We want a baitcasting reel for people who fish ponds and small rivers from the bank or a rowing boat. They cast lures of up to 20 g and troll a bit. Our buyers can't afford the better reels and don't trust the cheapest ones. Plan on 50,000 a year, and it has to cost us no more than about 14 euros to make, so every extra part needs a good excuse. Handle on the right. It will be rained on and splashed with fresh water, and it should stay bright.

It has to clamp into ordinary rod seats: foot 60 to 64 mm long and 12 to 15 mm wide, hollowed to a 9 mm radius, ends about 1 mm thick. Keep it under 225 g with line on, no more than 110 mm wide overall, and nothing, turning handle included, more than 60 mm above the rod. One turn of the handle should bring in at least 330 mm of line when the spool is full. The line is a 7 kg braid, about 0.9 mm thick. It must lay itself evenly across the spool and never slip down between spool and frame.

People brake the cast with their thumb, but they also need an adjustment against overruns, strong enough at its tightest to hold a 20 g lure still. When trolling they want to hear a fish take line, and be able to silence that. A snag can put the full 70 N on the line, and hard winding puts 50 N on the middle of a grip. Neither should bend anything.

# The design

**What the fishing asks of it**

Three cases size the reel. A snag pulls 70 N off the top of a full spool, at a radius of 17.6 mm. Hard winding puts 50 N on a grip. In a cast the spool must run freely, so its bearings should be small in radius. Price and mass settle most of the rest.

**Getting line in and out**

1. **Gear the spool up 3.7 times.** The wound line averages about 16 mm in radius. A handle straight on the spool would bring in 2π × 16 = 100 mm a turn, and 3:1 gives 302 mm, still short. A 37-tooth gear on a 10-tooth pinion gives 372 mm.

2. **Leave the gears always engaged.** A clutch would let the handle rest during a cast, but it needs a sliding pinion, a yoke, springs and a lever. The price rules it out. The angler pays for this with a handle that spins backward in the cast and can rap the fingers; whether buyers accept that is still to be asked.

3. **Use module 0.6 gears, 2.8 mm wide.** With a 24 mm crank, 50 N gives 50 × 24 / 11.1 = 108 N at the main gear's teeth, or about 170 MPa at their roots, which hard-drawn phosphor bronze, yielding near 400 MPa, bears. The pinions are stainless steel at 40 HRC, shifted by 0.3 to reduce undercut. One pinion design serves both spool and levelwind.

**A frame that keeps the braid out**

4. **Two brass plates, 52 mm across and 41.5 mm apart, tied by two pillars and the foot.** A one-piece frame turned from 52 mm bar would start as 94 cm³ of metal and end mostly as chips. One pillar sits at the top front and one low at the rear, which leaves the thumb a way onto the spool.

5. **Sink the spool's rims into the plates.** Each plate has a pit 0.75 mm deep. The 35.8 mm rims run 0.4 mm inside 36.4 mm pits, so the gap round them is 0.3 mm, a third of the braid's thickness.

6. **Make the arbor of aluminium.** At 16 mm across and 32.6 mm long it holds 6.1 cm³. In brass it would add 36 g and take the reel to about 236 g. The flanges are 0.8 mm brass. A 50 mm spool would hold more line, but the reel would be 112 mm wide.

7. **Run the spool on 2 mm journals.** With the snagged line at the tail end of the spool, about 60 N acts some 4 mm out from the journal's shoulder: 240 Nmm on a 1.95 mm shaft is 330 MPa. Stainless 420 at 50 HRC yields above 1,200 MPa and carries that easily.

**Laying the line**

8. **A worm with crossing right- and left-hand grooves.** A heart-shaped cam with 33 mm of rise, starting at a 5 mm radius, would sweep a 76 mm circle and not fit behind 52 mm plates. The worm is 4.5 mm thick and needs no reversing gears. A swivelling pawl follows the groove round each end. Its blade is 3.45 mm long with pointed ends, so it bridges the crossings.

9. **Match the stroke to the spool.** The groove travels 33.1 mm for a spool of 32.6 mm. The worm turns twice per handle turn, so one traverse takes 12 turns of the spool and successive layers cross.

10. **Let the worm's shield also guide the carriage.** This U of 0.7 mm brass keeps the zinc carriage upright with about 0.1 mm of play each side, and saves a guide rod. Its skirts run on into slots in both plates. The line passes through a hairpin of 1.3 mm stainless wire.

**Overruns and the sound of a fish**

11. **Brake the ends of the shaft.** A knurled cap on the tail bushing presses a rubber pad and a hard disc on the shaft. Squeezed by 0.3 mm, the pad gives an estimated 60 N. An O-ring, squeezed 15%, keeps the cap where it is set. With the cap slack, the shaft stops on the tail bushing after 0.25 mm, while the rims are still at least 0.15 mm inside their pits.

12. **Put the click inside the tail flange's dish.** A button slides a pointed pawl 1.5 mm inward, so that its nose meets a 12-tooth ratchet. A ring spring centres the pawl, so it sounds in both directions. A wave washer holds the button in place.

**Handle and foot**

13. **A hardened steel arm.** It is 1.5 mm thick with a 4.4 mm neck. A 50 N push at mid-knob, 12 mm off the arm's middle plane, twists the neck. Together with bending this gives about 400 MPa, too much for half-hard brass sheet. C45 at 36 HRC, good for about 900 MPa, takes it. A 30 mm crank would bring the knobs 59.4 mm above the rod, with almost nothing left for play, so the radius is 24 mm.

14. **Lock the nut.** The handle spins backward in every cast, which could work the nut loose. A screw through its top has a 0.4 mm pitch against the nut's 0.5 mm, so if both start to unscrew together, the nut jams under the screw's head.

15. **Press the foot from 1.2 mm S355** and coin its tips to 1 mm for the seat. Its bridge has turned-up ends, riveted at the tail and tapped at the head, so no nuts are needed.

**How the pieces are made**

- Plates: blanked and pierced, with the pits half-sheared, which needs no milling. Worm bearings reamed.
- Cover and flanges: drawn brass cups with rounded corners.
- Foot and shield: blanked and formed. The foot's ear holes, only 0.45 mm from the bends, are pierced after forming.
- Arm, ratchet, click pawl, click spring and thrust discs: stamped, with rounded corners on the ratchet and pawl.
- Pillars, posts, studs and pins: cold headed, with tenons to rivet over. Crank nut, lock screw, pawl cap and click button are headed too.
- Bushings, bearing caps, crank boss, sleeve, arbor, levelwind pawl, shaft and worm: turned from bar. Pawl, shaft and worm are also ground.
- Gears: hobbed, with room for the hob to run out.
- Carriage: die cast with 1° of draft. Knobs: moulded in ASA. Line guide: bent from wire. Brake pad: cut from rubber sheet.
- Outside brass and plain steel: nickel or chrome, with nickel under the chrome on steel. The hardened arm is baked after plating.

**Bought in**

Six M2 × 4 slotted screws, two semi-tubular foot rivets, two spring rivets, a wave washer, a 5 × 1 mm O-ring, two felt washers that hold oil and keep the discs in the caps, and the braid.

**Order of assembly**

1. Fit bushing and click to the tail plate, then rivet on pillars and foot.
2. Build the spool: arbor rolled over both flanges, shaft, ratchet and pinion pressed on, line wound. Stand it in the tail bushing.
3. Rivet gear stud and posts to the head plate. Add worm, worm pinion, carriage with its guide, pawl, pawl cap and shield.
4. Lower this plate over the spool. The 7.6 mm pinion passes through its 8.5 mm hole. Drive four screws.
5. Add the main gear on its sleeve, then the cover with two screws.
6. Fit the caps and set the end play.
7. Fit the handle with its knobs, then nut and lock screw.

**Check against the brief**

- **Handle on the right:** met.
- **Rod seat:** met. 63 × 13.4 mm, 9 mm hollow, 1 mm tips.
- **Mass:** met, about 200 of 225 g with line.
- **Width:** met. 94.5 mm of 110, or 96 mm with the cast control nearly three turns out.
- **Height above the rod:** met, 53.4 mm of 60 at the top of the knobs' sweep.
- **Line per turn:** met, 372 mm against 330 on a full spool. It falls as the spool empties.
- **Even lay:** the stroke fits the spool; the lay and the returns are to be tested.
- **Braid kept out:** met, 0.3 mm gap for 0.9 mm braid, also with the spool at the end of its play.
- **70 N snag, spool held by the thumb:** missed at the foot. Shared evenly, the pull twists each end of its bridge with 70 × 42 / 2 = 1470 Nmm: about 250 MPa of shear beside the 4 mm holes, where S355 yields near 205. The bridge must be thickened or ribbed. The shaft is safe. The foot's tail rivets see about 60 × 38 / 10 = 230 N each, or 115 MPa in shear, more than soft brass bears. Their temper must be specified, and the joint is to be tested.
- **70 N snag, held by the handle:** missed. It takes 190 N on a knob and puts about 640 MPa on the main gear's teeth, more than the bronze bears. The angler must clamp the spool. Before release the main gear, still pressed fast in the model, must be made to slip on its sleeve, at a torque still to be worked out: above the 50 × 24 = 1200 Nmm of hard winding, but before gear, arm or knob pins give way.
- **50 N on a grip:** arm and gears bear it. The riveted knob pins see about 260 MPa, more than soft 304 bears; cold heading strengthens them, but this is to be tested, and a harder temper specified or the tenon thickened.
- **Holding a 20 g lure:** to be tested; the estimate is 25 g.
- **Audible click:** to be tested by ear. It can be switched off.
- **Rain, splash and staying bright:** to be tested. Nothing is sealed, the cover only sheds water, and the steel foot and arm can rust where their plating wears through, so its thickness must be specified.
- **14 euros:** not costed; quotes for 50,000 a year are needed before release. The missing clutch, the stamped frame, the shared pinion and the shield that doubles as a guide serve it.

One more limit: the spool holds only about 25 m of this thick braid. Is that enough for your casting and trolling? If not, the spool must grow wider or its arbor thinner.

design.py (build123d, millimetres) builds the pieces and their assembly, and ends with product, the parts list, where each made piece names the folder of its shop programs. Its other words: bodies: what moves as one, the first standing still; joins: how the copies of a body hold; joints: a tree, each at 0 in the pose drawn; holds_by: the pair that keeps a setting, or hand, or load; stops: copies that meet at the end of a range; couples: gears, screws, belts and cables; followers: pushed along until they touch; cables: drawn only; order: each copy with the way it comes from, and how far; show: about six seconds of the product at work; stands: false if it is held, hung or bolted down; mounted: what a wall, door or bench holds; set: formed after fitting; comes_out: pulls right out; pushed: stays until it is moved on; bends: pressed aside as the other moves; in_place: wound, tied or threaded where it sits; carries: the load of its use; yearly: how many are made in a year; spec: the ratings, loads, sizes and flows of such a product. Part 1 of 2:

FILE: design.py
"""Direct-drive baitcasting reel with levelwind. The head is the crank side (-x), the tail the other."""
from math import acos, cos, degrees, radians, sin, sqrt, tan

from build123d import *


# Frame. Places on the plates are (toward the rear, up) from the plates' centre.
PLATE_D, GAP, HEAD_T, TAIL_T = 52, 41.5, 1.5, 1.3
RECESS_D, RECESS, RIM_IN = 36.4, 0.75, 0.4  # half-sheared pit, and how far the rim of each spool flange enters it
SPOOL_Y = 3
PILLAR_D, PILLAR_AT = 4.5, Vector(22.5, 0).rotate(Axis.Z, 120)
REAR_D, REAR_AT = 4, Vector(23, 0).rotate(Axis.Z, -55)  # rear pillar
POST_D, POSTS_AT = 3.6, [Vector(22.7, 0).rotate(Axis.Z, 33 + a) for a in (0, 180)]
SCREW, SCREW_L, SCREW_HOLE, TAP_DRILL, TAP_DEPTH, DRILL_DEPTH = 2, 4, 2.2, 1.6, 4.8, 5.5
DOWEL_D = 2.8  # the reduced ends of the pillars locate the head plate, and those of the posts the cover
TENON_D, RIVET_D, RIVET_HOLE, RIVET_HEAD = 2.4, 2, 2.1, 3.5
LIP, LOW_LIP = 0.5, 0.3  # height of a riveted head, and how far it spreads; it is rolled lower inside the cover
COVER_H, COVER_T, COVER_R, RIBS, RIB_DEPTH = 7.6, 1, 1.6, (2, 4.7), 0.45

# Foot, to the ASA/AFTMA reel seat standard: 63 long, 13.4 wide, 3.5 high, hollow of R9, tips 1 thick
FOOT_L, FOOT_W, FOOT_TIP_W, SEAT_R, FOOT_T, FOOT_TIP_T, FOOT_H = 63, 13.4, 11.2, 9, 1.2, 1, 3.5
BRIDGE_W, FLAT_TO, ARCH_FROM, EAR_H, EAR_BEND, FOOT_HOLE_D, FOOT_HOLE_X = 16, 10, 13.5, 5.3, 1.5, 4, 14.5
FOOT_DROP, FOOT_RIVET_Y, FOOT_RIVET_UP, FOOT_TIP_ROUND = 23.6, 5, 3, 1.9
AXIS_Z = FOOT_H + FOOT_DROP
FOOT_RIVETS = [Vector(y, FOOT_RIVET_UP - FOOT_DROP) for y in (-FOOT_RIVET_Y, FOOT_RIVET_Y)]

# Gears, 37:10 to the spool and 20:10 to the worm; only the pinions are shifted
MODULE, SHIFT, BACKLASH, GEAR_W = 0.6, 0.3, 0.04, 2.8
PINION_TEETH, MAIN_TEETH, DRIVER_TEETH = 10, 37, 20
CRANK_Y = SPOOL_Y - MODULE * ((MAIN_TEETH + PINION_TEETH) / 2 + SHIFT)
WORM_Y = CRANK_Y - MODULE * ((DRIVER_TEETH + PINION_TEETH) / 2 + SHIFT)
PLAY, TIGHT = 0.05, 0.02  # comes off each shaft that runs or slips in a hole; goes onto each that is pressed in
THRUST, PINION_HOLE = 0.1, 8.5  # thrust faces stand proud of the wheels; the spool's pinion passes through the head plate
SQUARE, SQUARE_D = 2.2, 3  # the pinions and the ratchet are pressed on it
STUD_D, STUD_TENON, STUD_L, SLEEVE_D, DRIVER_W = 4, 3, 10, 6, 2.45
SEAT, SEAT_D = 6.2, 8.2  # the main gear is pressed on this square

# Crank
BOSS_L, BOSS_D, BOSS_BASE_D, BOSS_SPIGOT, OIL_HOLE = 8.7, 8.7, 10.6, 7.5, 0.8
BEAD_D, BEAD_W, BEAD_Z, NECK_D = 9.5, 2.6, 4.4, 8.2
CRANK_R, CRANK_ANGLE, ARM_T, ARM_HUB, ARM_NECK, ARM_END, ARM_SQUARE = 24, 28.5, 1.5, 10.5, 4.4, 7.5, 4.3
NUT_AF, NUT_HEX, NUT_H, NUT_CONE, NUT_THREAD = 8, 1.4, 3.4, (3.8, 2.7), 4
FINE, RELIEF, RELIEF_D = 0.5, 1, 3.3  # pitch of the nut and the caps, and the groove behind the nut's thread
LOCK_L, LOCK_HEAD_D, LOCK_HEAD_H, COARSE = 4, 5, 1.3, 0.4  # the screw's head bears on the nut, and their unlike pitches lock it
LOCK_SINK = 0.2  # countersink for the screw's unthreaded neck
KNOB_L, KNOB_BORE, KNOB_MOUTH, KNOB_SINK, KNOB_PLAY = 22, 3.8, 5.2, 4, 0.2
KNOB_BELLY_D, KNOB_BELLY_Z = 9.1, 3
PIN_D, PIN_TENON, PIN_HEAD_D, PIN_HEAD_H = 3.6, 2.8, 4.8, 1.5

# Spool and its bearings
FLANGE_D, FLANGE_T, FLANGE_R, SPOOL_W = 35.8, 0.8, 4, 32.6
FLANGE_H = (GAP - SPOOL_W) / 2 + RIM_IN
ARBOR_D, ARBOR_SPIGOT, ARBOR_MOUTH, TIE_HOLE, TIE_AT, SHAFT_D, JOURNAL_D = 16, 13, 11, 2, 4, 4, 2
LAND, SHOULDER_D = 7, 4.8  # the shaft's knurled land bites into the tail end of the arbor, up to the shoulder; the rest slips in
LINE_D, LINE_TURNS, LINE_FILL = 0.9, 41, (17.6, 17.3, 15.8, 15.3, 16.1, 14.6)  # radii from head to tail
BUSH_THREAD, BUSH_SPIGOT, HEAD_BUSH_L, TAIL_BUSH_L = 6, 4.5, 2.6, 5.6  # four or five pitches in each cap carry only the brake's 60 N
COLLAR_D, RING_GROOVE_D, RING_FROM, RING_TO, RING_BORE = 6.7, 5, 1.8, 3.2, 2.7  # the friction ring is squeezed 15%, and still grips the cap nearly three turns out
HEAD_CAP_D, HEAD_CAP_H, HEAD_CAP_DOME, HEAD_CAP_DEPTH, CAP_GROOVES = 8, 4.2, 1.3, 4.4, (0.8, 1.55, 2.3)
TAIL_CAP_D, TAIL_CAP_H, TAIL_CAP_DEPTH, TAIL_CAP_TAPPED, TAIL_CAP_GAP = 9, 7, 7.4, 5.5, 0.9
GROOVE_CAP_W, TAIL_CAP_DOME_D, TAIL_CAP_DOME, LEAD_IN = 0.4, 10.5, 1.3, 0.25
KNURL_D, KNURL_W, KNURL_DEPTH, KNURL_COUNT = 11.5, 1.6, 0.2, 60
DISC_D, DISC_T, END_PLAY, SPOOL_STOP = 5.3, 0.5, 0.1, 0.25  # with the cap slack, the shaft meets the tail bushing before a rim leaves its pit
FELT_D, FELT_T = 6, 1  # the oil pads are pushed into the caps, grip there and keep the discs in
PAD_D, PAD_T, SQUEEZE = 4.5, 1, 0.3  # 60 Shore A: squeezed, it puts 60 N on the shaft's ends and holds a 25 g lure

# Levelwind
WORM_D, WORM_ROOT, WORM_JOURNAL, LEAD, WORM_TURNS, GROOVE_W = 4.5, 3.1, 3, 5.3, 6.5, 1.2
RETURN_STEPS = (0.25, 0.75)  # the lead eases off in steps over a quarter turn at each end
WORM_NOSE, FLOAT = 1.8, 0.15
SHIELD_R, SHIELD_T, SHIELD_SKIRT, SHIELD_BEAD_X, SHIELD_BEAD_H = 4, 0.7, 2.8, 17, 0.6
STROKE = LEAD * (WORM_TURNS - 0.25)
TAB_L, TAB_SLOT = 1.2, 1.2  # both skirts run on into the plates, and bear on the outer walls of their slots
CARRIAGE_W, CARRIAGE_R, CARRIAGE_FRONT, SHELF, CARRIAGE_DROP = 7.5, 3.15, 6.2, 4.1, 8.5
DENT_W, DENT_H, DENT_DEPTH, DENT_DROP, NOTCH = 1.3, 1, 0.3, 6.2, 0.25
WIRE_D, GUIDE_W, GUIDE_FRONT, GUIDE_DROP, GUIDE_RISE, GUIDE_BEND, GUIDE_LEAN, GUIDE_L = 1.3, 3.2, 5, 7.4, 0.5, 5, 42, 15.4
PAWL_D, PAWL_L, PAWL_DROP, HOLLOW_R, HOLLOW_DEPTH, SWIVEL = 3.5, 3.6, 2.35, 2, 0.65, 34
BLADE_T, BLADE_H, BLADE_TIP, BLADE_TAPER, BLADE_ANGLE = 0.8, 1.35, 0.1, 1, 25  # its pointed ends find the groove behind each crossing
PLUG_THREAD, PLUG_L, PLUG_TAPPED, PLUG_SINK, PLUG_HEAD_D, PLUG_HEAD_H = 4, 2.5, 3.3, 0.4, 6.5, 2.5
LEGS_X, DRAFT = (-GUIDE_W / 2, GUIDE_W / 2), 1
DRIVER_SLOT, DRIVER_SLOT_DEPTH = 0.6, 0.7

# Click, inside the dish of the tail flange
RATCHET_D, RATCHET_ROOT, RATCHET_TEETH, RATCHET_T = 9.6, 7.2, 12, 1.2
CLICK_OFF, CLICK_TRAVEL, CLICK_NOSE, CLICK_POINT, CLICK_W, CLICK_EYE, CLICK_T, CLICK_SWING = 12.5, 1.5, 7.1, 1.7, 3.5, 7.3, 1.5, 16
SPRING_R, SPRING_TIP, SPRING_ROOT_W, SPRING_TIP_W, SPRING_NECK, SPRING_T, SPRING_PRELOAD = 11.5, 7.3, 1.3, 0.9, 2, 0.6, 0.2
SPRING_RIVETS = [Vector(-9, z) for z in (-3, 3)]  # from the spool's axis
STEM_D, PIVOT_D, PIVOT_HEAD_D, PIVOT_HEAD_H, LOOSE = 2.5, 3.5, 5, 0.8, 0.15
BUTTON_D, BUTTON_H, WASHER_T, WASHER_GAP = 6.5, 2.5, 0.5, 0.45  # the gap squeezes even the lowest wave washer of DIN 137

# Distances along the spool's axis from the middle of the reel
INNER = GAP / 2
FLOOR = INNER + RECESS
HEAD_OUT, TAIL_OUT = INNER + HEAD_T, FLOOR + TAIL_T
COVER_OUT = HEAD_OUT + COVER_H
SLEEVE_AT = FLOOR + HEAD_T + THRUST
GEAR_AT = SLEEVE_AT + DRIVER_W
PINION_AT, WORM_PINION_AT = GEAR_AT - THRUST, HEAD_OUT + FLOAT
WORM_END = WORM_PINION_AT + GEAR_W
ARM_AT = COVER_OUT + BOSS_L + 0.25
RATCHET_AT = FLOOR - LIP - SPOOL_STOP - THRUST - RATCHET_T
HEAD_DISC_AT = COVER_OUT + HEAD_CAP_DEPTH - DISC_T
TAIL_DISC_AT = TAIL_OUT + TAIL_CAP_GAP + TAIL_CAP_DEPTH - PAD_T - DISC_T

SPOOL_ANGLE = -CRANK_ANGLE * MAIN_TEETH / PINION_TEETH
WORM_ANGLE = -(180 + CRANK_ANGLE * DRIVER_TEETH) / PINION_TEETH
CARRIAGE_X = LEAD * (4 - (90 + WORM_ANGLE) / 360 - WORM_TURNS / 2)
SPOOL, CRANK, WORM = Vector(SPOOL_Y, 0), Vector(CRANK_Y, 0), Vector(WORM_Y, 0)
UP, CUT, KEEP = (Align.CENTER, Align.CENTER, Align.MIN), Mode.SUBTRACT, Mode.INTERSECT


def rod(d, z0, z1, mode=Mode.ADD):
    with Locations((0, 0, z0)):
        Cylinder(d / 2, z1 - z0, align=UP, mode=mode)


def rim(piece, z, inner=False):
    """The outer or inner round edge at height z."""
    return piece.edges().filter_by(GeomType.CIRCLE).filter_by_position(Axis.Z, z - 0.01, z + 0.01).sort_by(SortBy.RADIUS)[0 if inner else -1]


def tenon(d, grip, riveted, bore=0, high=LIP):
    """Below z = 0: a tenon through a sheet, riveted over."""
    if riveted:
        rod(d, -grip, 0)
        rod(d + 2 * LIP, -grip - high, -grip)
    else:
        rod(d, -grip - high * ((d + 2 * LIP) ** 2 - bore**2) / (d**2 - bore**2), 0)


def square(across, d, z0, z1):
    """A square milled on a round of diameter d."""
    with BuildSketch(Plane.XY.offset(z0)) as section:
        Circle(d / 2)
        Rectangle(across, across, mode=KEEP)
    extrude(section.sketch, z1 - z0)


def drilled(d, z0, z1):
    """A blind hole down to z0, with the drill's point."""
    rod(d, z0, z1, CUT)
    with Locations((0, 0, z0 - 0.3 * d)):
        Cone(0, d / 2, 0.3 * d, align=UP, mode=CUT)


def teeth(count, shift=0):
    """Outline of a 20 degree involute gear, with a tooth on +x."""
    pitch_r, pressure = MODULE * count / 2, radians(20)
    base, root, tip = pitch_r * cos(pressure), pitch_r + MODULE * (shift - 1.2), pitch_r + MODULE * (shift + 1)
    half = 90 / count + degrees((MODULE * shift * tan(pressure) - BACKLASH / 2) / pitch_r + tan(pressure) - pressure)

    def flank(r, turn, side):
        roll = acos(min(base / r, 1))
        return Vector(r, 0).rotate(Axis.Z, turn + side * (half - degrees(tan(roll) - roll)))

    with BuildSketch() as outline:
        with BuildLine():
            for turn in [360 * k / count for k in range(count)]:
                for side in (-1, 1):
                    ThreePointArc([flank(r, turn, side) for r in (root, pitch_r, tip)])
                Line(flank(tip, turn, -1), flank(tip, turn, 1))
                Line(flank(root, turn, 1), flank(root, turn + 360 / count, -1))
        make_face()
    return outline.sketch


def cup(r, height, corner, ribs=()):
    """The solid outside or inside of a drawn cup with its mouth at z = 0, and coves in its wall."""
    wall = [(r - RIB_DEPTH * (dz == 0), z + dz) for z in ribs for dz in (-1.1, 0, 1.1)]
    with BuildPart() as body:
        with BuildSketch(Plane.XZ):
            with BuildLine():
                FilletPolyline((r, 0), *wall, (r, height), (0, height), radius=[0.8] * len(wall) + [corner])
                Polyline((0, height), (0, 0), (r, 0))
            make_face()
        revolve()
    return body.part


def head_side(place):
    """Pieces on the head side face -x, so that their own x points to the front."""
    return Vector(-place.X, place.Y)


# Holes as (place, diameter), in each piece's own coordinates
HEAD_HOLES = [(head_side(p), d) for places, d in [((PILLAR_AT, REAR_AT), DOWEL_D), (FOOT_RIVETS, SCREW_HOLE), (POSTS_AT, RIVET_D)] for p in places]
HEAD_PIT_HOLES = [(head_side(SPOOL), PINION_HOLE), (head_side(CRANK), STUD_TENON)]
TAIL_HOLES = [(PILLAR_AT, TENON_D), (REAR_AT, TENON_D), *((p, RIVET_HOLE) for p in FOOT_RIVETS)]
TAIL_PIT_HOLES = [(SPOOL, BUSH_SPIGOT), *((SPOOL + p, RIVET_HOLE) for p in SPRING_RIVETS)]
COVER_HOLES = [(head_side(p), d) for p, d in [(SPOOL, BUSH_SPIGOT), (CRANK, BOSS_SPIGOT), *((p, DOWEL_D) for p in POSTS_AT)]]
CLICK_SLOT, SLOT_W = [SPOOL + (CLICK_OFF - travel, 0) for travel in (0, CLICK_TRAVEL)], STEM_D + LOOSE


def pierce(holes):
    for place, d in holes:
        with Locations(place):
            Cylinder(d / 2, 2 * GAP, mode=CUT)


def tab_slots(worm):
    with BuildSketch() as slots:
        with Locations([worm + (side * (SHIELD_R + (PLAY - TAB_SLOT) / 2), -SHIELD_SKIRT / 2) for side in (-1, 1)]):
            Rectangle(TAB_SLOT, SHIELD_SKIRT + 2 * PLAY)
    return slots.sketch


def side_plate(t, spool, worm, holes):
    with BuildPart() as plate:
        rod(PLATE_D, 0, t)
        with Locations(spool):
            rod(RECESS_D, t, t + RECESS)
            rod(RECESS_D, 0, RECESS, CUT)
        pierce([*holes, (worm, WORM_JOURNAL)])
        extrude(tab_slots(worm), t, mode=CUT)
    return plate.part


def make_head_plate():
    return side_plate(HEAD_T, head_side(SPOOL), head_side(WORM), HEAD_HOLES + HEAD_PIT_HOLES)


def make_tail_plate():
    with BuildPart() as plate:
        add(side_plate(TAIL_T, SPOOL, WORM, TAIL_HOLES + TAIL_PIT_HOLES))
        with BuildSketch():  # slot of the click button
            SlotCenterPoint(sum(CLICK_SLOT, Vector()) / 2, CLICK_SLOT[0], SLOT_W)
        extrude(amount=TAIL_T + RECESS, mode=CUT)
    return plate.part


def make_cover():
    with BuildPart() as cover:
        add(cup(PLATE_D / 2, COVER_H, COVER_R, RIBS))  # the ribs are turned, not rolled
        add(cup(PLATE_D / 2 - COVER_T, COVER_H - COVER_T, COVER_R - COVER_T), mode=CUT)
        pierce(COVER_HOLES)
    return cover.part


def spacer(d, length, tenon_d, grip, sheet, riveted):
    """Riveted into a plate at one end. The other end is tapped, and stops short in the sheet that it locates, so that the screw clamps."""
    top = length + sheet - 0.2
    with BuildPart() as piece:
        rod(d, 0, length)
        rod(DOWEL_D - PLAY, length, top)
        tenon(tenon_d, grip, riveted)
        drilled(TAP_DRILL, top - DRILL_DEPTH, top)
        rod(SCREW, top - TAP_DEPTH, top, CUT)
    return piece.part


def make_pillar(riveted=True):
    return spacer(PILLAR_D, GAP, TENON_D, TAIL_T, HEAD_T, riveted)


def make_rear_pillar(riveted=True):
    return spacer(REAR_D, GAP, TENON_D, TAIL_T, HEAD_T, riveted)


def make_cover_post(riveted=True):
    return spacer(POST_D, COVER_H - COVER_T, RIVET_D, HEAD_T, COVER_T, riveted)


def foot_form(ear=EAR_H):
    """The pressing before it is trimmed: a flat bridge with its ends turned up, and two arched tongues, coined thinner toward their tips."""
    half, under = FOOT_W / 2 + 1, FOOT_H - FOOT_T
    with BuildPart() as form:
        with BuildSketch(Plane.XZ):
            for inset, mode in ((0, Mode.ADD), (FOOT_T, CUT)):
                with Locations((0, under + inset)):
                    RectangleRounded(GAP - 2 * inset, 30, EAR_BEND + FOOT_T - inset, align=(Align.CENTER, Align.MIN), mode=mode)
            Rectangle(2 * GAP, 2 * (FOOT_H + ear), mode=KEEP)
        extrude(amount=FLAT_TO, both=True)
        with BuildSketch(Plane.XZ.offset(FLAT_TO)):
            with Locations((0, under + FOOT_T / 2)):
                Rectangle(2 * half, FOOT_T)
        for y, t in ((ARCH_FROM, FOOT_T), (FOOT_L / 2, FOOT_TIP_T), (FOOT_L, FOOT_TIP_T)):
            with BuildSketch(Plane.XZ.offset(y)):
                with BuildLine():
                    arcs = [ThreePointArc([(x, under - SEAT_R + sqrt(r * r - x * x)) for x in (-half, 0, half)]) for r in (SEAT_R, SEAT_R + t)]
                    for end in (0, 1):
                        Line(arcs[0] @ end, arcs[1] @ end)
                make_face()
        mirror(loft(ruled=True), Plane.XZ)
    return form.part


def make_foot():
    with BuildPart() as foot:
        add(foot_form())
        with BuildSketch() as plan:
            with BuildLine():
                tip = TangentArc((0, FOOT_L / 2), (FOOT_TIP_W / 2, FOOT_L / 2 - FOOT_TIP_ROUND), tangent=(1, 0))
                FilletPolyline(tip @ 1, (FOOT_W / 2, ARCH_FROM), (FOOT_W / 2 + 0.6, BRIDGE_W / 2), (GAP, BRIDGE_W / 2), radius=2.5)
                Polyline((GAP, BRIDGE_W / 2), (GAP, 0), (0, 0), tip @ 0)
            make_face()
            fillet(plan.vertices().sort_by_distance(tip @ 1)[0], 1.5)
            mirror(about=Plane.YZ)
            mirror(about=Plane.XZ)
        extrude(amount=FOOT_H + EAR_H, mode=KEEP)
        fillet(foot.edges().filter_by(Axis.X).group_by(Axis.Z)[-1], 2.5)
        pierce([((x, 0), FOOT_HOLE_D) for x in (-FOOT_HOLE_X, FOOT_HOLE_X)])
        with Locations([Plane.YZ.location * Pos(p + (0, AXIS_Z)) for p in FOOT_RIVETS]):
            rod(RIVET_HOLE, 0, GAP, CUT)
            rod(SCREW, -GAP, 0, CUT)  # tapped at the head
    return foot.part


def make_gear_stud(riveted=True):
    with BuildPart() as stud:
        rod(STUD_D - PLAY, 0, STUD_L)
        chamfer(rim(stud, STUD_L), 0.3)
        tenon(STUD_TENON, HEAD_T, riveted)
    return stud.part


def make_pinion():
    with BuildPart() as pinion:
        extrude(teeth(PINION_TEETH, SHIFT), GEAR_W)
        Box(SQUARE, SQUARE, GEAR_W, align=UP, mode=CUT)
    return pinion.part


def make_main_gear():
    with BuildPart() as gear:
        extrude(teeth(MAIN_TEETH), GEAR_W)
        Box(SEAT, SEAT, GEAR_W, align=UP, mode=CUT)
    return gear.part


SLEEVE_SEAT, SLEEVE_SHOULDER = DRIVER_W + GEAR_W + THRUST, ARM_AT - SLEEVE_AT
SLEEVE_SQUARE, SLEEVE_L = SLEEVE_SHOULDER + ARM_T - 0.2, SLEEVE_SHOULDER + ARM_T + NUT_H - 0.2  # both stop short, so nut and screw clamp


def make_gear_sleeve():  # the levelwind's driver, the main gear's seat and the crank's square in one
    with BuildPart() as sleeve:
        extrude(teeth(DRIVER_TEETH), DRIVER_W)
        square(SEAT + TIGHT, SEAT_D, DRIVER_W, SLEEVE_SEAT)
        rod(SLEEVE_D - 2 * PLAY, SLEEVE_SEAT, SLEEVE_SHOULDER)
        square(ARM_SQUARE - 2 * PLAY, SLEEVE_D - 2 * PLAY, SLEEVE_SHOULDER, SLEEVE_SQUARE)
        rod(RELIEF_D, SLEEVE_SQUARE, SLEEVE_L)
        rod(NUT_THREAD, SLEEVE_SQUARE + RELIEF, SLEEVE_L)
        chamfer(rim(sleeve, SLEEVE_L), 0.3)
        rod(STUD_D, 0, STUD_L + 1, CUT)
        rod(TAP_DRILL, 0, SLEEVE_L, CUT)  # oil way to the stud
        rod(SCREW, SLEEVE_L - TAP_DEPTH, SLEEVE_L, CUT)
        chamfer(rim(sleeve, SLEEVE_L, inner=True), LOCK_SINK)
    return sleeve.part

def make_crank_boss(riveted=True):
    with BuildPart() as boss:
        with BuildSketch(Plane.XZ):
            with BuildLine():
                ThreePointArc((NECK_D / 2, BEAD_Z - BEAD_W / 2), (BEAD_D / 2, BEAD_Z), (NECK_D / 2, BEAD_Z + BEAD_W / 2))
                Polyline((NECK_D / 2, BEAD_Z + BEAD_W / 2), (NECK_D / 2, BEAD_Z + BEAD_W / 2 + 0.3), (BOSS_D / 2, BEAD_Z + BEAD_W / 2 + 0.6), (BOSS_D / 2, BOSS_L),
                         (0, BOSS_L), (0, 0), (BOSS_BASE_D / 2, 0), (BOSS_BASE_D / 2, 1), (NECK_D / 2, BEAD_Z - BEAD_W / 2))
            make_face()
        revolve()
        chamfer(rim(boss, BOSS_L), 0.3)
        tenon(BOSS_SPIGOT, COVER_T, riveted, SLEEVE_D, LOW_LIP)
        rod(SLEEVE_D, -5, BOSS_L, CUT)
        with Locations(Plane.YZ.shift_origin((0, 0, BEAD_Z))):
            rod(OIL_HOLE, 0, 6, CUT)
    return boss.part

def make_crank_arm():
    with BuildPart() as arm:
        with BuildSketch():
            with BuildLine():
                neck = CRANK_R - ARM_END
                eye = CenterArc((CRANK_R, 0), ARM_END / 2, 0, 120)
                edge = Spline((0, ARM_HUB / 2), (neck, ARM_NECK / 2), eye @ 1, tangents=[(1, 0), (1, 0), -(eye % 1)])
                Polyline(edge @ 0, (0, 0), eye @ 0)
            make_face()
            mirror(about=Plane.YZ)
            mirror(about=Plane.XZ)
            Rectangle(ARM_SQUARE, ARM_SQUARE, mode=CUT)
        extrude(amount=ARM_T)
        pierce([((x, 0), PIN_TENON) for x in (-CRANK_R, CRANK_R)])
    return arm.part


def make_crank_nut():
    with BuildPart() as nut:
        with BuildSketch():
            RegularPolygon(NUT_AF / 2, 6, major_radius=False)
        extrude(amount=NUT_HEX)
        with Locations((0, 0, NUT_HEX)):
            Cone(*NUT_CONE, NUT_H - NUT_HEX, align=UP)
        rod(NUT_THREAD, 0, NUT_H, CUT)
    return nut.part


def make_knob():
    with BuildPart() as knob:
        with BuildSketch(Plane.XZ):
            with BuildLine():
                waist = Spline((3.6, 0), (KNOB_BELLY_D / 2, KNOB_BELLY_Z), (3.15, 12.8), (4.3, KNOB_L - 1.7), tangents=[(0.6, 0.8), (0, 1), (0, 1), (0.2, 1)])
                tip = TangentArc(waist @ 1, (3.3, KNOB_L), tangent=waist % 1)
                sink = KNOB_L - KNOB_SINK
                Polyline(tip @ 1, (KNOB_MOUTH / 2 + 0.1, KNOB_L), (KNOB_MOUTH / 2, sink), (KNOB_BORE / 2 + 0.18, sink), (KNOB_BORE / 2, 0), waist @ 0)
            make_face()
        revolve()
    return knob.part


def make_knob_pin(riveted=True):
    under = KNOB_L - KNOB_SINK + 2 * KNOB_PLAY
    with BuildPart() as pin:
        rod(PIN_D, 0, under)
        rod(PIN_HEAD_D, under, under + PIN_HEAD_H)
        fillet(rim(pin, under + PIN_HEAD_H), 0.6)
        tenon(PIN_TENON, ARM_T, riveted)
    return pin.part


def make_spool_shaft():  # +z is the tail
    with BuildPart() as shaft:
        rod(JOURNAL_D - PLAY, END_PLAY / 2 - HEAD_DISC_AT, TAIL_DISC_AT - END_PLAY / 2)
        chamfer(shaft.edges().filter_by(GeomType.CIRCLE), 0.4)
        square(SQUARE + TIGHT, SQUARE_D, -PINION_AT - GEAR_W, RATCHET_AT + RATCHET_T + THRUST)
        rod(SHAFT_D - TIGHT, -PINION_AT, RATCHET_AT)
        rod(SHAFT_D + TIGHT, SPOOL_W / 2 - LAND, RATCHET_AT)  # its straight knurl is drawn plain
        rod(SHOULDER_D, SPOOL_W / 2, RATCHET_AT)
    return shaft.part


def make_arbor(riveted=True):
    with BuildPart() as arbor:
        rod(ARBOR_D, 0, SPOOL_W / 2)
        tenon(ARBOR_SPIGOT, FLANGE_T, riveted, ARBOR_MOUTH)
        rod(ARBOR_MOUTH, -5, 0, CUT)
        rod(SHAFT_D, 0, SPOOL_W, CUT)
        mirror(about=Plane.XY.offset(SPOOL_W / 2))
        with Locations((0, TIE_AT, SPOOL_W / 2)):  # the line is tied through this hole
            Cylinder(TIE_HOLE / 2, ARBOR_D, rotation=(0, 90, 0), mode=CUT)
    return arbor.part


def make_flange():
    with BuildPart() as flange:
        add(cup(FLANGE_D / 2, FLANGE_H, FLANGE_R))
        add(cup(FLANGE_D / 2 - FLANGE_T, FLANGE_H - FLANGE_T, FLANGE_R - FLANGE_T), mode=CUT)
        rod(ARBOR_SPIGOT, 0, FLANGE_H, CUT)
    return flange.part


def make_line():  # the wound braid as one solid, its outer turns side by side
    fill = Spline([(r, 10 * k) for k, r in enumerate(LINE_FILL)])
    gaps = [Vector((fill @ (k / LINE_TURNS)).X - LINE_D / 3 + 0.15 * sin(2.4 * k), (k - LINE_TURNS / 2) * LINE_D) for k in range(LINE_TURNS + 1)]
    with BuildPart() as line:
        with BuildSketch(Plane.XZ):
            with BuildLine():
                for a, b in zip(gaps, gaps[1:]):
                    SagittaArc(a, b, -LINE_D / 3)
                Polyline(gaps[-1], (ARBOR_D / 2, gaps[-1].Y), (ARBOR_D / 2, gaps[0].Y), gaps[0])
            make_face()
        revolve()
        with Locations([Rot(0, turn, 0) * Pos(0, 0, -SPOOL_W / 2 - FLANGE_H) for turn in (0, 180)]):
            add(cup(FLANGE_D / 2, FLANGE_H, FLANGE_R), mode=CUT)
    return line.part


def make_head_bushing(riveted=True):
    with BuildPart() as bushing:
        rod(BUSH_THREAD, 0, HEAD_BUSH_L)
        chamfer(rim(bushing, HEAD_BUSH_L), 0.3)
        tenon(BUSH_SPIGOT, COVER_T, riveted, JOURNAL_D, LOW_LIP)
        rod(JOURNAL_D, -5, HEAD_BUSH_L, CUT)
    return bushing.part


def make_tail_bushing(riveted=True):
    with BuildPart() as bushing:
        rod(COLLAR_D - 2 * PLAY, 0, RING_FROM)
        rod(RING_GROOVE_D, 0, TAIL_BUSH_L)
        rod(BUSH_THREAD, RING_TO, TAIL_BUSH_L)
        chamfer(rim(bushing, TAIL_BUSH_L), 0.3)
        tenon(BUSH_SPIGOT, TAIL_T, riveted, JOURNAL_D)
        rod(JOURNAL_D, -5, TAIL_BUSH_L, CUT)
    return bushing.part


def domed(d, z, rise):
    """A spherical crown on the round face at z."""
    with BuildSketch(Plane.XZ) as crown:
        with BuildLine():
            TangentArc((0, z + rise), (d / 2, z), tangent=(1, 0))
            Polyline((d / 2, z), (0, z), (0, z + rise))
        make_face()
    revolve(crown.sketch)


def make_head_cap():
    with BuildPart() as cap:
        rod(HEAD_CAP_D, 0, HEAD_CAP_H)
        domed(HEAD_CAP_D, HEAD_CAP_H, HEAD_CAP_DOME)
        with Locations([(0, 0, z) for z in CAP_GROOVES]):
            rod(HEAD_CAP_D, -GROOVE_CAP_W / 2, GROOVE_CAP_W / 2, CUT)
        rod(HEAD_CAP_D - GROOVE_CAP_W, 0, HEAD_CAP_H)
        rod(BUSH_THREAD, 0, HEAD_CAP_DEPTH - 2 * FINE, CUT)
        rod(BUSH_THREAD - FINE, 0, HEAD_CAP_DEPTH, CUT)
    return cap.part


def star(tip_d, root_d, count):
    Polygon([Vector((tip_d, root_d)[k % 2] / 2, 0).rotate(Axis.Z, 180 * k / count) for k in range(2 * count)], align=None)


def make_tail_cap():
    with BuildPart() as cap:
        with BuildSketch(Plane.XY.offset(TAIL_CAP_H - KNURL_W)):
            star(KNURL_D, KNURL_D - 2 * KNURL_DEPTH, KNURL_COUNT)
        extrude(amount=KNURL_W)
        rod(TAIL_CAP_D, 0, TAIL_CAP_H)
        domed(TAIL_CAP_DOME_D, TAIL_CAP_H, TAIL_CAP_DOME)
        rod(COLLAR_D, 0, RING_BORE, CUT)
        chamfer(rim(cap, 0, inner=True), LEAD_IN)  # leads the friction ring in
        rod(BUSH_THREAD, 0, TAIL_CAP_TAPPED, CUT)
        rod(BUSH_THREAD - FINE, 0, TAIL_CAP_DEPTH, CUT)
    return cap.part


def disc(d, t, bore=0):
    with BuildPart() as piece:
        rod(d, 0, t)
        if bore:
            rod(bore, 0, t, CUT)
    return piece.part


def make_thrust_disc():
    return disc(DISC_D, DISC_T)


def make_brake_pad():
    return disc(PAD_D, PAD_T)


def groove_run(step=180):
    """The right-hand groove from one return to the other: (start angle, start z, angle covered, lead) for each stretch."""
    easing = [(90 / len(RETURN_STEPS), LEAD * share) for share in RETURN_STEPS]
    stretches = [*easing, *[(step, LEAD)] * round((360 * WORM_TURNS - 180) / step), *easing[::-1]]
    run, angle, z = [], 0, -STROKE / 2
    for turn, lead in stretches:
        run.append((angle, z, turn, lead))
        angle, z = angle + turn, z + lead * turn / 360
    return run


def make_worm(grooved=True):  # +z is the tail
    body, nose = INNER - FLOAT, INNER + TAIL_T + WORM_NOSE
    with BuildPart() as worm:
        rod(WORM_D - PLAY, -body, body)
        for angle, z, turn, lead in groove_run() if grooved else []:
            with BuildSketch(Plane.XZ, mode=Mode.PRIVATE) as section:
                with Locations((WORM_ROOT / 2 + 0.4, 0)):
                    Rectangle(1, GROOVE_W)
            path = Edge.make_helix(lead, lead * turn / 360, WORM_D / 2)
            groove = Pos(0, 0, z) * Rot(0, 0, angle) * sweep(section.sketch, path, is_frenet=True, mode=Mode.PRIVATE)
            add(groove, mode=CUT)
            mirror(groove, Plane.XZ, mode=CUT)  # the left-hand groove
        rod(WORM_ROOT, -body, body)
        rod(WORM_JOURNAL - PLAY, -WORM_PINION_AT, nose)
        fillet(rim(worm, nose), 1)
        square(SQUARE + TIGHT, WORM_JOURNAL - PLAY, -WORM_END, 0)
    return worm.part


def hood(inset, length, skirt):
    """The solid outside or inside of the shield, with a bead raised near each end."""
    r = SHIELD_R - inset
    with BuildPart() as body:
        with BuildSketch(Plane.YZ):
            with Locations((0, -10)):
                SlotCenterToCenter(20, 2 * r, rotation=90)
        extrude(amount=length / 2, both=True)
        with BuildSketch(Plane.XY.offset(SHIELD_BEAD_H)):
            with BuildLine():
                bead = SagittaArc((SHIELD_BEAD_X - 1.7, r - 0.85), (SHIELD_BEAD_X + 1.7, r - 0.85), 0.8)
                Polyline(bead @ 1, (SHIELD_BEAD_X + 1.7, 0), (SHIELD_BEAD_X - 1.7, 0), bead @ 0)
            make_face()
            mirror(about=Plane.YZ)
        revolve(axis=Axis((0, 0, SHIELD_BEAD_H), (1, 0, 0)))
        split(bisect_by=Plane.XY.offset(-skirt))
    return body.part


def make_shield():
    with BuildPart() as shield:
        add(hood(0, GAP + 2 * TAB_L, SHIELD_SKIRT))
        add(hood(SHIELD_T, GAP + 2 * TAB_L, SHIELD_SKIRT), mode=CUT)
        with Locations([(side * (GAP - PLAY), 0) for side in (-1, 1)]):  # the crown is trapped between the plates
            Box(GAP, GAP, GAP, align=UP, mode=CUT)
    return shield.part


def dents(front):
    with BuildSketch(Plane.XZ.offset(front)) as marks:
        with Locations([(x, -DENT_DROP) for x in LEGS_X]):
            Rectangle(DENT_W, DENT_H)
    return marks.sketch


def make_carriage(machined=True, staked=True):
    """Origin on the worm's axis."""
    lean = tan(radians(DRAFT))
    with BuildPart() as carriage:
        with BuildSketch(Plane.YZ):
            with BuildLine():
                crown = ThreePointArc((CARRIAGE_R, 0), (0, CARRIAGE_R), (-CARRIAGE_R, 0))
                Polyline(crown @ 1, (-CARRIAGE_R - SHELF * lean, -SHELF), (-CARRIAGE_FRONT + (CARRIAGE_DROP - SHELF) * lean, -SHELF),
                         (-CARRIAGE_FRONT, -CARRIAGE_DROP), (CARRIAGE_R + CARRIAGE_DROP * lean, -CARRIAGE_DROP), crown @ 0)
            make_face()
        extrude(amount=CARRIAGE_W, both=True)
        with BuildSketch(Plane.XY.offset(-CARRIAGE_DROP)):
            Rectangle(CARRIAGE_W, 3 * CARRIAGE_FRONT)
        extrude(amount=2 * CARRIAGE_DROP, taper=DRAFT, mode=KEEP)
        fillet(carriage.faces().sort_by(Axis.Y)[0].edges().sort_by(Axis.Z)[1:], 0.3)
        if machined:
            with Locations(Plane.YZ):
                rod(WORM_D, -CARRIAGE_W, CARRIAGE_W, CUT)
            rod(PAWL_D, -CARRIAGE_DROP, 0, CUT)
            rod(PLUG_THREAD, -CARRIAGE_DROP, PLUG_TAPPED - CARRIAGE_DROP, CUT)
            chamfer(rim(carriage, -CARRIAGE_DROP, inner=True), PLUG_SINK)  # takes the cap's unthreaded neck
            with Locations([(x, -GUIDE_FRONT) for x in LEGS_X]):
                drilled(WIRE_D if staked else WIRE_D + PLAY, -GUIDE_DROP, -SHELF)
        if staked:  # two punch dents drive the wall into the notches of the guide's legs
            extrude(dents(GUIDE_FRONT + WIRE_D / 2), -NOTCH)
            extrude(dents(CARRIAGE_FRONT), -DENT_DEPTH, mode=CUT)
    return carriage.part


def make_line_guide():
    """Origin on the worm's axis."""
    with BuildPart() as guide:
        with BuildLine(Plane.YZ.offset(LEGS_X[0])) as leg:
            foot = Line((-GUIDE_FRONT, -GUIDE_DROP), (-GUIDE_FRONT, GUIDE_RISE))
            bend = JernArc(foot @ 1, foot % 1, GUIDE_BEND, -GUIDE_LEAN)
            PolarLine(bend @ 1, GUIDE_L, direction=bend % 1)
        top = leg.edges().sort_by(Axis.Z)[-1]
        with BuildLine() as path:
            add(leg.line)
            mirror(about=Plane.YZ)
            TangentArc(top @ 1, top @ 1 + (GUIDE_W, 0, 0), tangent=top % 1)
        with BuildSketch(Plane.XY.offset(-GUIDE_DROP)):
            with Locations((LEGS_X[0], -GUIDE_FRONT)):
                Circle(WIRE_D / 2)
        sweep(path=path.wire())
        extrude(dents(GUIDE_FRONT + WIRE_D / 2), -NOTCH, mode=CUT)
    return guide.part


def blade_outline():
    end = (PAWL_D - PLAY) / 2
    flank = [(BLADE_TIP / 2, -end), (BLADE_T / 2, BLADE_TAPER - end), (BLADE_T / 2, end - BLADE_TAPER), (BLADE_TIP / 2, end)]
    return flank + [(-x, -y) for x, y in flank]


def make_pawl():
    with BuildPart() as pawl:
        with BuildSketch():
            Polygon(blade_outline(), align=None)
            Circle((PAWL_D - PLAY) / 2, mode=KEEP)
        extrude(amount=BLADE_H)
        rod(PAWL_D - PLAY, -PAWL_L, 0)
        with Locations((0, 0, BLADE_H - HOLLOW_DEPTH + HOLLOW_R)):  # the hollow rides on the groove's root
            Cylinder(HOLLOW_R, PAWL_D, rotation=(0, 90, 0), mode=CUT)
    return pawl.part


def screw(d, length, head_d, head_h, crown):
    """A slotted screw, its shank toward -z."""
    with BuildPart() as piece:
        rod(head_d, 0, head_h)
        fillet(rim(piece, head_h), crown)
        rod(d, -length, 0)
        chamfer(rim(piece, -length), 0.25)
        with Locations((0, 0, head_h)):
            Box(head_d, DRIVER_SLOT, 2 * DRIVER_SLOT_DEPTH, mode=CUT)
    return piece.part


def make_lock_screw():
    return screw(SCREW, LOCK_L, LOCK_HEAD_D, LOCK_HEAD_H, 0.8)


def make_pawl_cap():
    return screw(PLUG_THREAD, PLUG_L, PLUG_HEAD_D, PLUG_HEAD_H, 0.5)


def make_ratchet():
    with BuildPart() as ratchet:
        with BuildSketch() as outline:
            star(RATCHET_D, RATCHET_ROOT, RATCHET_TEETH)
            fillet(outline.vertices(), 0.3)
            Rectangle(SQUARE, SQUARE, mode=CUT)
        extrude(amount=RATCHET_T)
    return ratchet.part


def make_click_pawl():
    with BuildPart() as pawl:
        with BuildSketch() as outline:
            flank = CLICK_W / 2
            Polygon((0, flank), (CLICK_POINT - CLICK_NOSE, flank), (-CLICK_NOSE, 0), (CLICK_POINT - CLICK_NOSE, -flank), (0, -flank), align=None)
            Circle(CLICK_EYE / 2)
            fillet(outline.vertices().filter_by_position(Axis.X, -CLICK_NOSE, 0), 0.3)
            Circle((PIVOT_D + LOOSE) / 2, mode=CUT)
        extrude(amount=CLICK_T)
    return pawl.part


def make_click_spring():  # an open ring whose tapered arms press on the pawl's flanks
    centre, width, taper = SPRING_TIP - SPRING_R, (SPRING_ROOT_W + SPRING_TIP_W) / 2, (SPRING_ROOT_W - SPRING_TIP_W) / 4
    pad = sum(SPRING_RIVETS, Vector()) / 2
    with BuildPart() as spring:
        with BuildSketch() as outline:
            with Locations((centre - taper, 0)):
                Circle(SPRING_R + width / 2)
            with Locations((centre + taper, 0)):
                Circle(SPRING_R - width / 2, mode=CUT)
            with Locations((SPRING_TIP, 0)):
                Rectangle(SPRING_R, CLICK_W - 2 * SPRING_PRELOAD, mode=CUT)
            SlotCenterPoint(pad, SPRING_RIVETS[0], 3 * RIVET_HOLE)
            with Locations(pad):
                Rectangle(pad.X - centre + SPRING_R, SPRING_NECK, align=(Align.MAX, Align.CENTER))
            fillet([v for v in outline.vertices() if abs(abs(v.Y) - SPRING_NECK / 2) < 0.01], 1.2)
        extrude(amount=SPRING_T)
        pierce([(p, RIVET_HOLE) for p in SPRING_RIVETS])
    return spring.part


def make_click_stud(riveted=True):  # its shoulder takes the wave washer's pull on the plate, so the pawl swings free
    shoulder = WASHER_GAP + TAIL_T
    under = shoulder + CLICK_T + LOOSE
    with BuildPart() as stud:
        rod(STEM_D, 0, shoulder)
        rod(PIVOT_D, shoulder, under)
        rod(PIVOT_HEAD_D, under, under + PIVOT_HEAD_H)
        tenon(RIVET_D, BUTTON_H, riveted)
    return stud.part


def make_click_button():
    with BuildPart() as button:
        rod(BUTTON_D, 0, BUTTON_H)
        fillet(rim(button, BUTTON_H), 0.6)
        rod(RIVET_D, 0, BUTTON_H, CUT)
    return button.part


def rivet(grip, tubular=False):
    """As set: its tail is closed to a second head, or rolled over to a ring."""
    with BuildPart() as piece:
        rod(RIVET_D, -grip / 2, 0)
        domed(RIVET_HEAD, 0, 1.2)
        mirror(about=Plane.XY.offset(-grip / 2))
        if tubular:
            rod(RIVET_HEAD, -2 * grip, -grip - LIP, CUT)
            rod(0.6 * RIVET_D, -2 * grip, -grip / 2, CUT)
            fillet(rim(piece, -grip - LIP, inner=True), 0.4)
    return piece.part


def tail(x, place, turn=0):
    """A place x from the middle, facing the tail, turned about +x."""
    return Pos(x, place.X, AXIS_Z + place.Y) * Rot(turn, 0, 0) * Plane.YZ.location


def head(x, place, turn=0):
    return tail(-x, place, turn) * Rot(0, 180, 0)


def on_axis(place, x=0):
    return [x, place.X, AXIS_Z + place.Y]


CENTRE, CLICK = Vector(), CLICK_SLOT[0]
KNOBS_AT = [CRANK + Vector(r, 0).rotate(Axis.Z, CRANK_ANGLE) for r in (CRANK_R, -CRANK_R)]

if __name__ == "__main__":
    frame_screw, pinion, flange = screw(SCREW, SCREW_L, 3.5, 1.3, 1.2), make_pinion(), make_flange()
    thrust_disc, oil_pad = make_thrust_disc(), disc(FELT_D, FELT_T, JOURNAL_D)
    carriage_at = Pos(on_axis(WORM, CARRIAGE_X))
    assembly = Compound(children=[
        head(INNER, CENTRE) * make_head_plate(),  # Head plate-1
        tail(INNER, CENTRE) * make_tail_plate(),  # Tail plate-1
        head(HEAD_OUT, CENTRE) * make_cover(),  # Cover-1
        Location() * make_foot(),  # Foot-1

        head(-INNER, PILLAR_AT) * make_pillar(),  # Pillar-1
        head(-INNER, REAR_AT) * make_rear_pillar(),  # Rear pillar-1
        *[head(HEAD_OUT, p) * make_cover_post() for p in POSTS_AT],  # Cover post
        *[head(COVER_OUT, p, -30) * frame_screw for p in POSTS_AT],  # Screw
        *[head(HEAD_OUT, p) * frame_screw for p in (PILLAR_AT, REAR_AT, *FOOT_RIVETS)],  # Screw
        *[tail(INNER + TAIL_T, p) * rivet(TAIL_T + FOOT_T, tubular=True) for p in FOOT_RIVETS],  # Foot rivet

        head(FLOOR + HEAD_T, CRANK) * make_gear_stud(),  # Gear stud-1
        head(SLEEVE_AT, CRANK, CRANK_ANGLE) * make_gear_sleeve(),  # Gear sleeve-1
        head(GEAR_AT, CRANK, CRANK_ANGLE) * make_main_gear(),  # Main gear-1
        head(PINION_AT, SPOOL, SPOOL_ANGLE) * pinion,  # Pinion-1
        head(WORM_PINION_AT, WORM, WORM_ANGLE) * pinion,  # Pinion-2
        head(COVER_OUT, CRANK, -13) * make_crank_boss(),  # Crank boss-1
        head(ARM_AT, CRANK, CRANK_ANGLE) * make_crank_arm(),  # Crank arm-1
        head(ARM_AT + ARM_T, CRANK, 20) * make_crank_nut(),  # Crank nut-1
        head(ARM_AT + ARM_T + NUT_H, CRANK, -20) * make_lock_screw(),  # Lock screw-1
        *[head(ARM_AT + ARM_T, p) * make_knob_pin() for p in KNOBS_AT],  # Knob pin
        *[head(ARM_AT + ARM_T + KNOB_PLAY, p) * make_knob() for p in KNOBS_AT],  # Knob
        tail(0, SPOOL, SPOOL_ANGLE) * make_spool_shaft(),  # Spool shaft-1
        tail(-SPOOL_W / 2, SPOOL) * make_arbor(),  # Arbor-1
        *[side(-SPOOL_W / 2 - FLANGE_H, SPOOL) * flange for side in (tail, head)],  # Flange
        tail(0, SPOOL) * make_line(),  # Line-1
        head(COVER_OUT, SPOOL) * make_head_bushing(),  # Head bushing-1
        tail(TAIL_OUT, SPOOL) * make_tail_bushing(),  # Tail bushing-1
        head(COVER_OUT, SPOOL) * make_head_cap(),  # Head cap-1
        tail(TAIL_OUT + TAIL_CAP_GAP, SPOOL) * make_tail_cap(),  # Tail cap-1
        tail(TAIL_OUT + (RING_FROM + RING_TO) / 2, SPOOL) * Torus(3, 0.5),  # Friction ring-1
        *[side(x, SPOOL) * thrust_disc for side, x in ((head, HEAD_DISC_AT), (tail, TAIL_DISC_AT))],  # Thrust disc
        *[side(x - FELT_T, SPOOL) * oil_pad for side, x in ((head, HEAD_DISC_AT), (tail, TAIL_DISC_AT))],  # Oil pad
        tail(TAIL_DISC_AT + DISC_T, SPOOL) * make_brake_pad(),  # Brake pad-1
        tail(0, WORM, WORM_ANGLE) * make_worm(),  # Worm-1
        Pos(on_axis(WORM)) * make_shield(),  # Shield-1
        carriage_at * make_carriage(),  # Carriage-1
        carriage_at * make_line_guide(),  # Line guide-1
        carriage_at * Pos(0, 0, -PAWL_DROP) * Rot(0, 0, -BLADE_ANGLE) * make_pawl(),  # Pawl-1
        carriage_at * Pos(0, 0, -CARRIAGE_DROP) * Rot(180, 0, 0) * make_pawl_cap(),  # Pawl cap-1
        tail(RATCHET_AT, SPOOL, SPOOL_ANGLE) * make_ratchet(),  # Ratchet-1
        tail(FLOOR - PLAY - CLICK_T, CLICK) * make_click_pawl(),  # Click pawl-1
        head(-TAIL_OUT - WASHER_GAP, CLICK) * make_click_stud(),  # Click stud-1
        tail(TAIL_OUT + WASHER_GAP, CLICK) * make_click_button(),  # Click button-1
        tail(TAIL_OUT + (WASHER_GAP - WASHER_T) / 2, CLICK) * disc(6, WASHER_T, 2.7),  # Wave washer-1
        tail(FLOOR - SPRING_T, SPOOL) * make_click_spring(),  # Click spring-1
        *[tail(TAIL_OUT, SPOOL + p) * rivet(TAIL_T + SPRING_T) for p in SPRING_RIVETS],  # Spring rivet
    ])

SHEET, TURNED, HARD, LINE_FINISH = "brass C260", "brass C360", "stainless steel 420", "#35332f fabric"


def made(name, material, finish, **more):
    return {name: {"folder": name.lower().replace(" ", "_"), "material": material, "finish": finish, **more}}


def thread(male, d, pitch, z0, z1):
    return {"male": male, "d": d, "pitch": pitch, "from": [0, 0, z0], "to": [0, 0, z1]}


def hinge(name, on, place, **more):
    return {"name": name, "type": "hinge", "on": on, "moves": name, "at": on_axis(place), "axis": [1, 0, 0], **more}


def put(*copies, way=None, travel=30):
    return {"put": list(copies), **({"from": way, "travel": travel} if way else {})}


HEADWARD, TAILWARD, ABOVE, BELOW = [-1, 0, 0], [1, 0, 0], [0, 0, 1], [0, 0, -1]
product = {
    "name": "Baitcasting reel with levelwind",
    "yearly": 50000,
    "pieces": {
        **made("Head plate", SHEET, "chrome"),
        **made("Tail plate", SHEET, "chrome"),
        **made("Cover", SHEET, "chrome"),
        **made("Foot", "structural steel S355", "chrome"),
        **made("Pillar", SHEET, "chrome", set=True),
        **made("Rear pillar", SHEET, "chrome", set=True),
        **made("Cover post", SHEET, "brass", set=True),
        **made("Gear stud", "stainless steel 304", "stainless steel", set=True),
        **made("Gear sleeve", "phosphor bronze", "bronze", threads=[thread(True, NUT_THREAD, FINE, SLEEVE_SQUARE + RELIEF, SLEEVE_L)]),
        **made("Main gear", "phosphor bronze", "bronze"),
        **made("Pinion", HARD, "stainless steel"),
        **made("Crank boss", SHEET, "nickel", set=True),
        **made("Crank arm", "steel C45", "chrome"),
        **made("Crank nut", SHEET, "nickel", threads=[thread(False, NUT_THREAD, FINE, 0, NUT_H)]),
        **made("Lock screw", SHEET, "nickel", threads=[thread(True, SCREW, COARSE, -LOCK_L, 0)]),
        **made("Knob", "ASA", "#ecd282 plastic"),
        **made("Knob pin", "stainless steel 304", "stainless steel", set=True),
        **made("Spool shaft", HARD, "stainless steel"),
        **made("Arbor", "aluminium 6061-T4", "aluminium", set=True),
        **made("Flange", SHEET, "chrome"),
        **made("Head bushing", "phosphor bronze", "bronze", set=True, threads=[thread(True, BUSH_THREAD, FINE, 0, HEAD_BUSH_L)]),
        **made("Tail bushing", "phosphor bronze", "bronze", set=True, threads=[thread(True, BUSH_THREAD, FINE, RING_TO, TAIL_BUSH_L)]),
        **made("Head cap", TURNED, "chrome", threads=[thread(False, BUSH_THREAD, FINE, 0, HEAD_CAP_DEPTH - 2 * FINE)]),
        **made("Tail cap", TURNED, "chrome", threads=[thread(False, BUSH_THREAD, FINE, RING_BORE, TAIL_CAP_TAPPED)]),
        **made("Thrust disc", "stainless spring steel 301", "stainless steel"),
        **made("Brake pad", "rubber NBR", "black rubber"),
        **made("Worm", "stainless steel 303", "stainless steel"),
        **made("Shield", SHEET, "chrome"),
        **made("Carriage", "zinc", "chrome", set=True, threads=[thread(False, PLUG_THREAD, FINE, -CARRIAGE_DROP, PLUG_TAPPED - CARRIAGE_DROP)]),
        **made("Line guide", "stainless steel 304", "polished stainless steel"),  # the wire is hard drawn, which this grade doesn't say
        **made("Pawl", HARD, "stainless steel"),
        **made("Pawl cap", SHEET, "nickel", threads=[thread(True, PLUG_THREAD, FINE, -PLUG_L, 0)]),
        **made("Ratchet", HARD, "stainless steel"),
        **made("Click pawl", HARD, "stainless steel"),
        **made("Click spring", "stainless spring steel 301", "stainless steel", flexible=True),
        **made("Click stud", SHEET, "nickel", set=True),
        **made("Click button", SHEET, "nickel"),
        "Screw": {"bought": "slotted round head screw JIS B1101 M2x4", "material": SHEET, "finish": "nickel", "threads": [thread(True, SCREW, COARSE, 0, -SCREW_L)]},
        "Foot rivet": {"bought": "semi-tubular round head rivet 2x4", "material": SHEET, "finish": "nickel", "set": True},
        "Spring rivet": {"bought": "RIVET 2x1.9", "material": SHEET, "finish": "nickel"},
        "Wave washer": {"bought": "DIN137 M2.5", "material": "stainless spring steel 301", "finish": "stainless steel"},
        "Friction ring": {"bought": "ORING 5x1", "material": "rubber NBR"},
        "Oil pad": {"bought": "felt washer 2x6x1", "material": "felt", "finish": "white felt"},
        "Line": {"bought": "braided casting line, wound on", "material": "fabric", "finish": LINE_FINISH, "grams": 14},
    },
    "bodies": {
        "frame": [],
        "crank": ["Gear sleeve-1", "Main gear-1", "Crank arm-1", "Crank nut-1", "Lock screw-1", "Knob pin-1", "Knob pin-2"],
        "upper knob": ["Knob-1"],
        "lower knob": ["Knob-2"],
        "spool": ["Spool shaft-1", "Arbor-1", "Flange-1", "Flange-2", "Line-1", "Pinion-1", "Ratchet-1"],
        "worm": ["Worm-1", "Pinion-2"],
        "carriage": ["Carriage-1", "Line guide-1", "Pawl cap-1"],
        "pawl": ["Pawl-1"],
        "cast control": ["Tail cap-1", "Brake pad-1", "Oil pad-2"],
        "brake disc": ["Thrust disc-2"],
        "click": ["Click stud-1", "Click button-1", "Wave washer-1"],
        "click pawl": ["Click pawl-1"],
    },
    "joins": [
        *[[copy, "Tail plate-1", "stake"] for copy in ("Pillar-1", "Rear pillar-1", "Tail bushing-1")],
        *[[copy, "Head plate-1", "stake"] for copy in ("Cover post-1", "Cover post-2", "Gear stud-1")],
        *[[copy, "Cover-1", "stake"] for copy in ("Crank boss-1", "Head bushing-1")],
        *[[f"Knob pin-{k}", "Crank arm-1", "stake"] for k in (1, 2)],
        *[["Arbor-1", f"Flange-{k}", "stake"] for k in (1, 2)],
        *[["Spool shaft-1", copy, "press"] for copy in ("Arbor-1", "Pinion-1", "Ratchet-1")],
        ["Worm-1", "Pinion-2", "press"],
        ["Gear sleeve-1", "Main gear-1", "press"],
        ["Oil pad-1", "Head cap-1", "press"],
        ["Oil pad-2", "Tail cap-1", "press"],
        ["Click stud-1", "Click button-1", "stake"],
        ["Carriage-1", "Line guide-1", "stake"],
        ["Line-1", "Arbor-1", "linked"],
    ],
    "joints": [
        hinge("crank", "frame", CRANK),
        hinge("upper knob", "crank", KNOBS_AT[0]),
        hinge("lower knob", "crank", KNOBS_AT[1]),
        hinge("spool", "frame", SPOOL),
        hinge("worm", "frame", WORM),
        {"name": "carriage", "type": "slide", "on": "frame", "moves": "carriage", "at": on_axis(WORM, CARRIAGE_X), "axis": TAILWARD,
         "range": [-STROKE / 2 - CARRIAGE_X, STROKE / 2 - CARRIAGE_X]},
        {"name": "pawl", "type": "hinge", "on": "carriage", "moves": "pawl", "at": on_axis(WORM, CARRIAGE_X), "axis": ABOVE, "range": [BLADE_ANGLE - SWIVEL, BLADE_ANGLE + SWIVEL]},
        {"name": "cast control", "type": "screw", "on": "frame", "moves": "cast control", "at": on_axis(SPOOL, TAIL_OUT), "axis": TAILWARD, "pitch": FINE,
         "range": [-360 * (END_PLAY + SQUEEZE) / FINE, 360 * (TAIL_BUSH_L - RING_BORE - TAIL_CAP_GAP) / FINE], "comes_out": True, "holds_by": ["Friction ring-1", "Tail cap-1"]},
        {"name": "brake disc", "type": "slide", "on": "cast control", "moves": "brake disc", "at": on_axis(SPOOL, TAIL_DISC_AT), "axis": TAILWARD, "range": [0, SQUEEZE + END_PLAY]},
        {"name": "click", "type": "slide", "on": "frame", "moves": "click", "at": on_axis(CLICK, TAIL_OUT), "axis": [0, -1, 0],
         "range": [0, CLICK_TRAVEL], "holds_by": ["Wave washer-1", "Tail plate-1"]},
        hinge("click pawl", "click", CLICK, range=[-CLICK_SWING, CLICK_SWING]),
    ],
    "stops": [{"joint": "click", "at": at, "between": ["Click stud-1", "Tail plate-1"]} for at in (0, CLICK_TRAVEL)],
    "couples": [
        {"follows": "spool", "drive": "crank", "ratio": -MAIN_TEETH / PINION_TEETH, "between": ["Pinion-1", "Main gear-1"]},
        {"follows": "worm", "drive": "crank", "ratio": -DRIVER_TEETH / PINION_TEETH, "between": ["Pinion-2", "Gear sleeve-1"]},
        {"follows": "carriage", "drive": "worm", "ratio": -LEAD / 360, "between": ["Pawl-1", "Worm-1"]},
    ],
    "followers": [{"joint": "pawl", "between": ["Pawl-1", "Worm-1"], "pushed": True},  # each return swings it over to the other hand
                  {"joint": "brake disc", "between": ["Thrust disc-2", "Spool shaft-1"], "pushed": True}],
    "bends": [["Click spring-1", "Click pawl-1"]],
    "cables": [{"d": LINE_D, "finish": LINE_FINISH, "through": [["spool", on_axis(SPOOL + Vector(r, 0).rotate(Axis.Z, 52), x), [0.4, 0.6, 0.8]]
                                                                 for r, x in ((17, -16.6), (20.5, -15.2))]}],
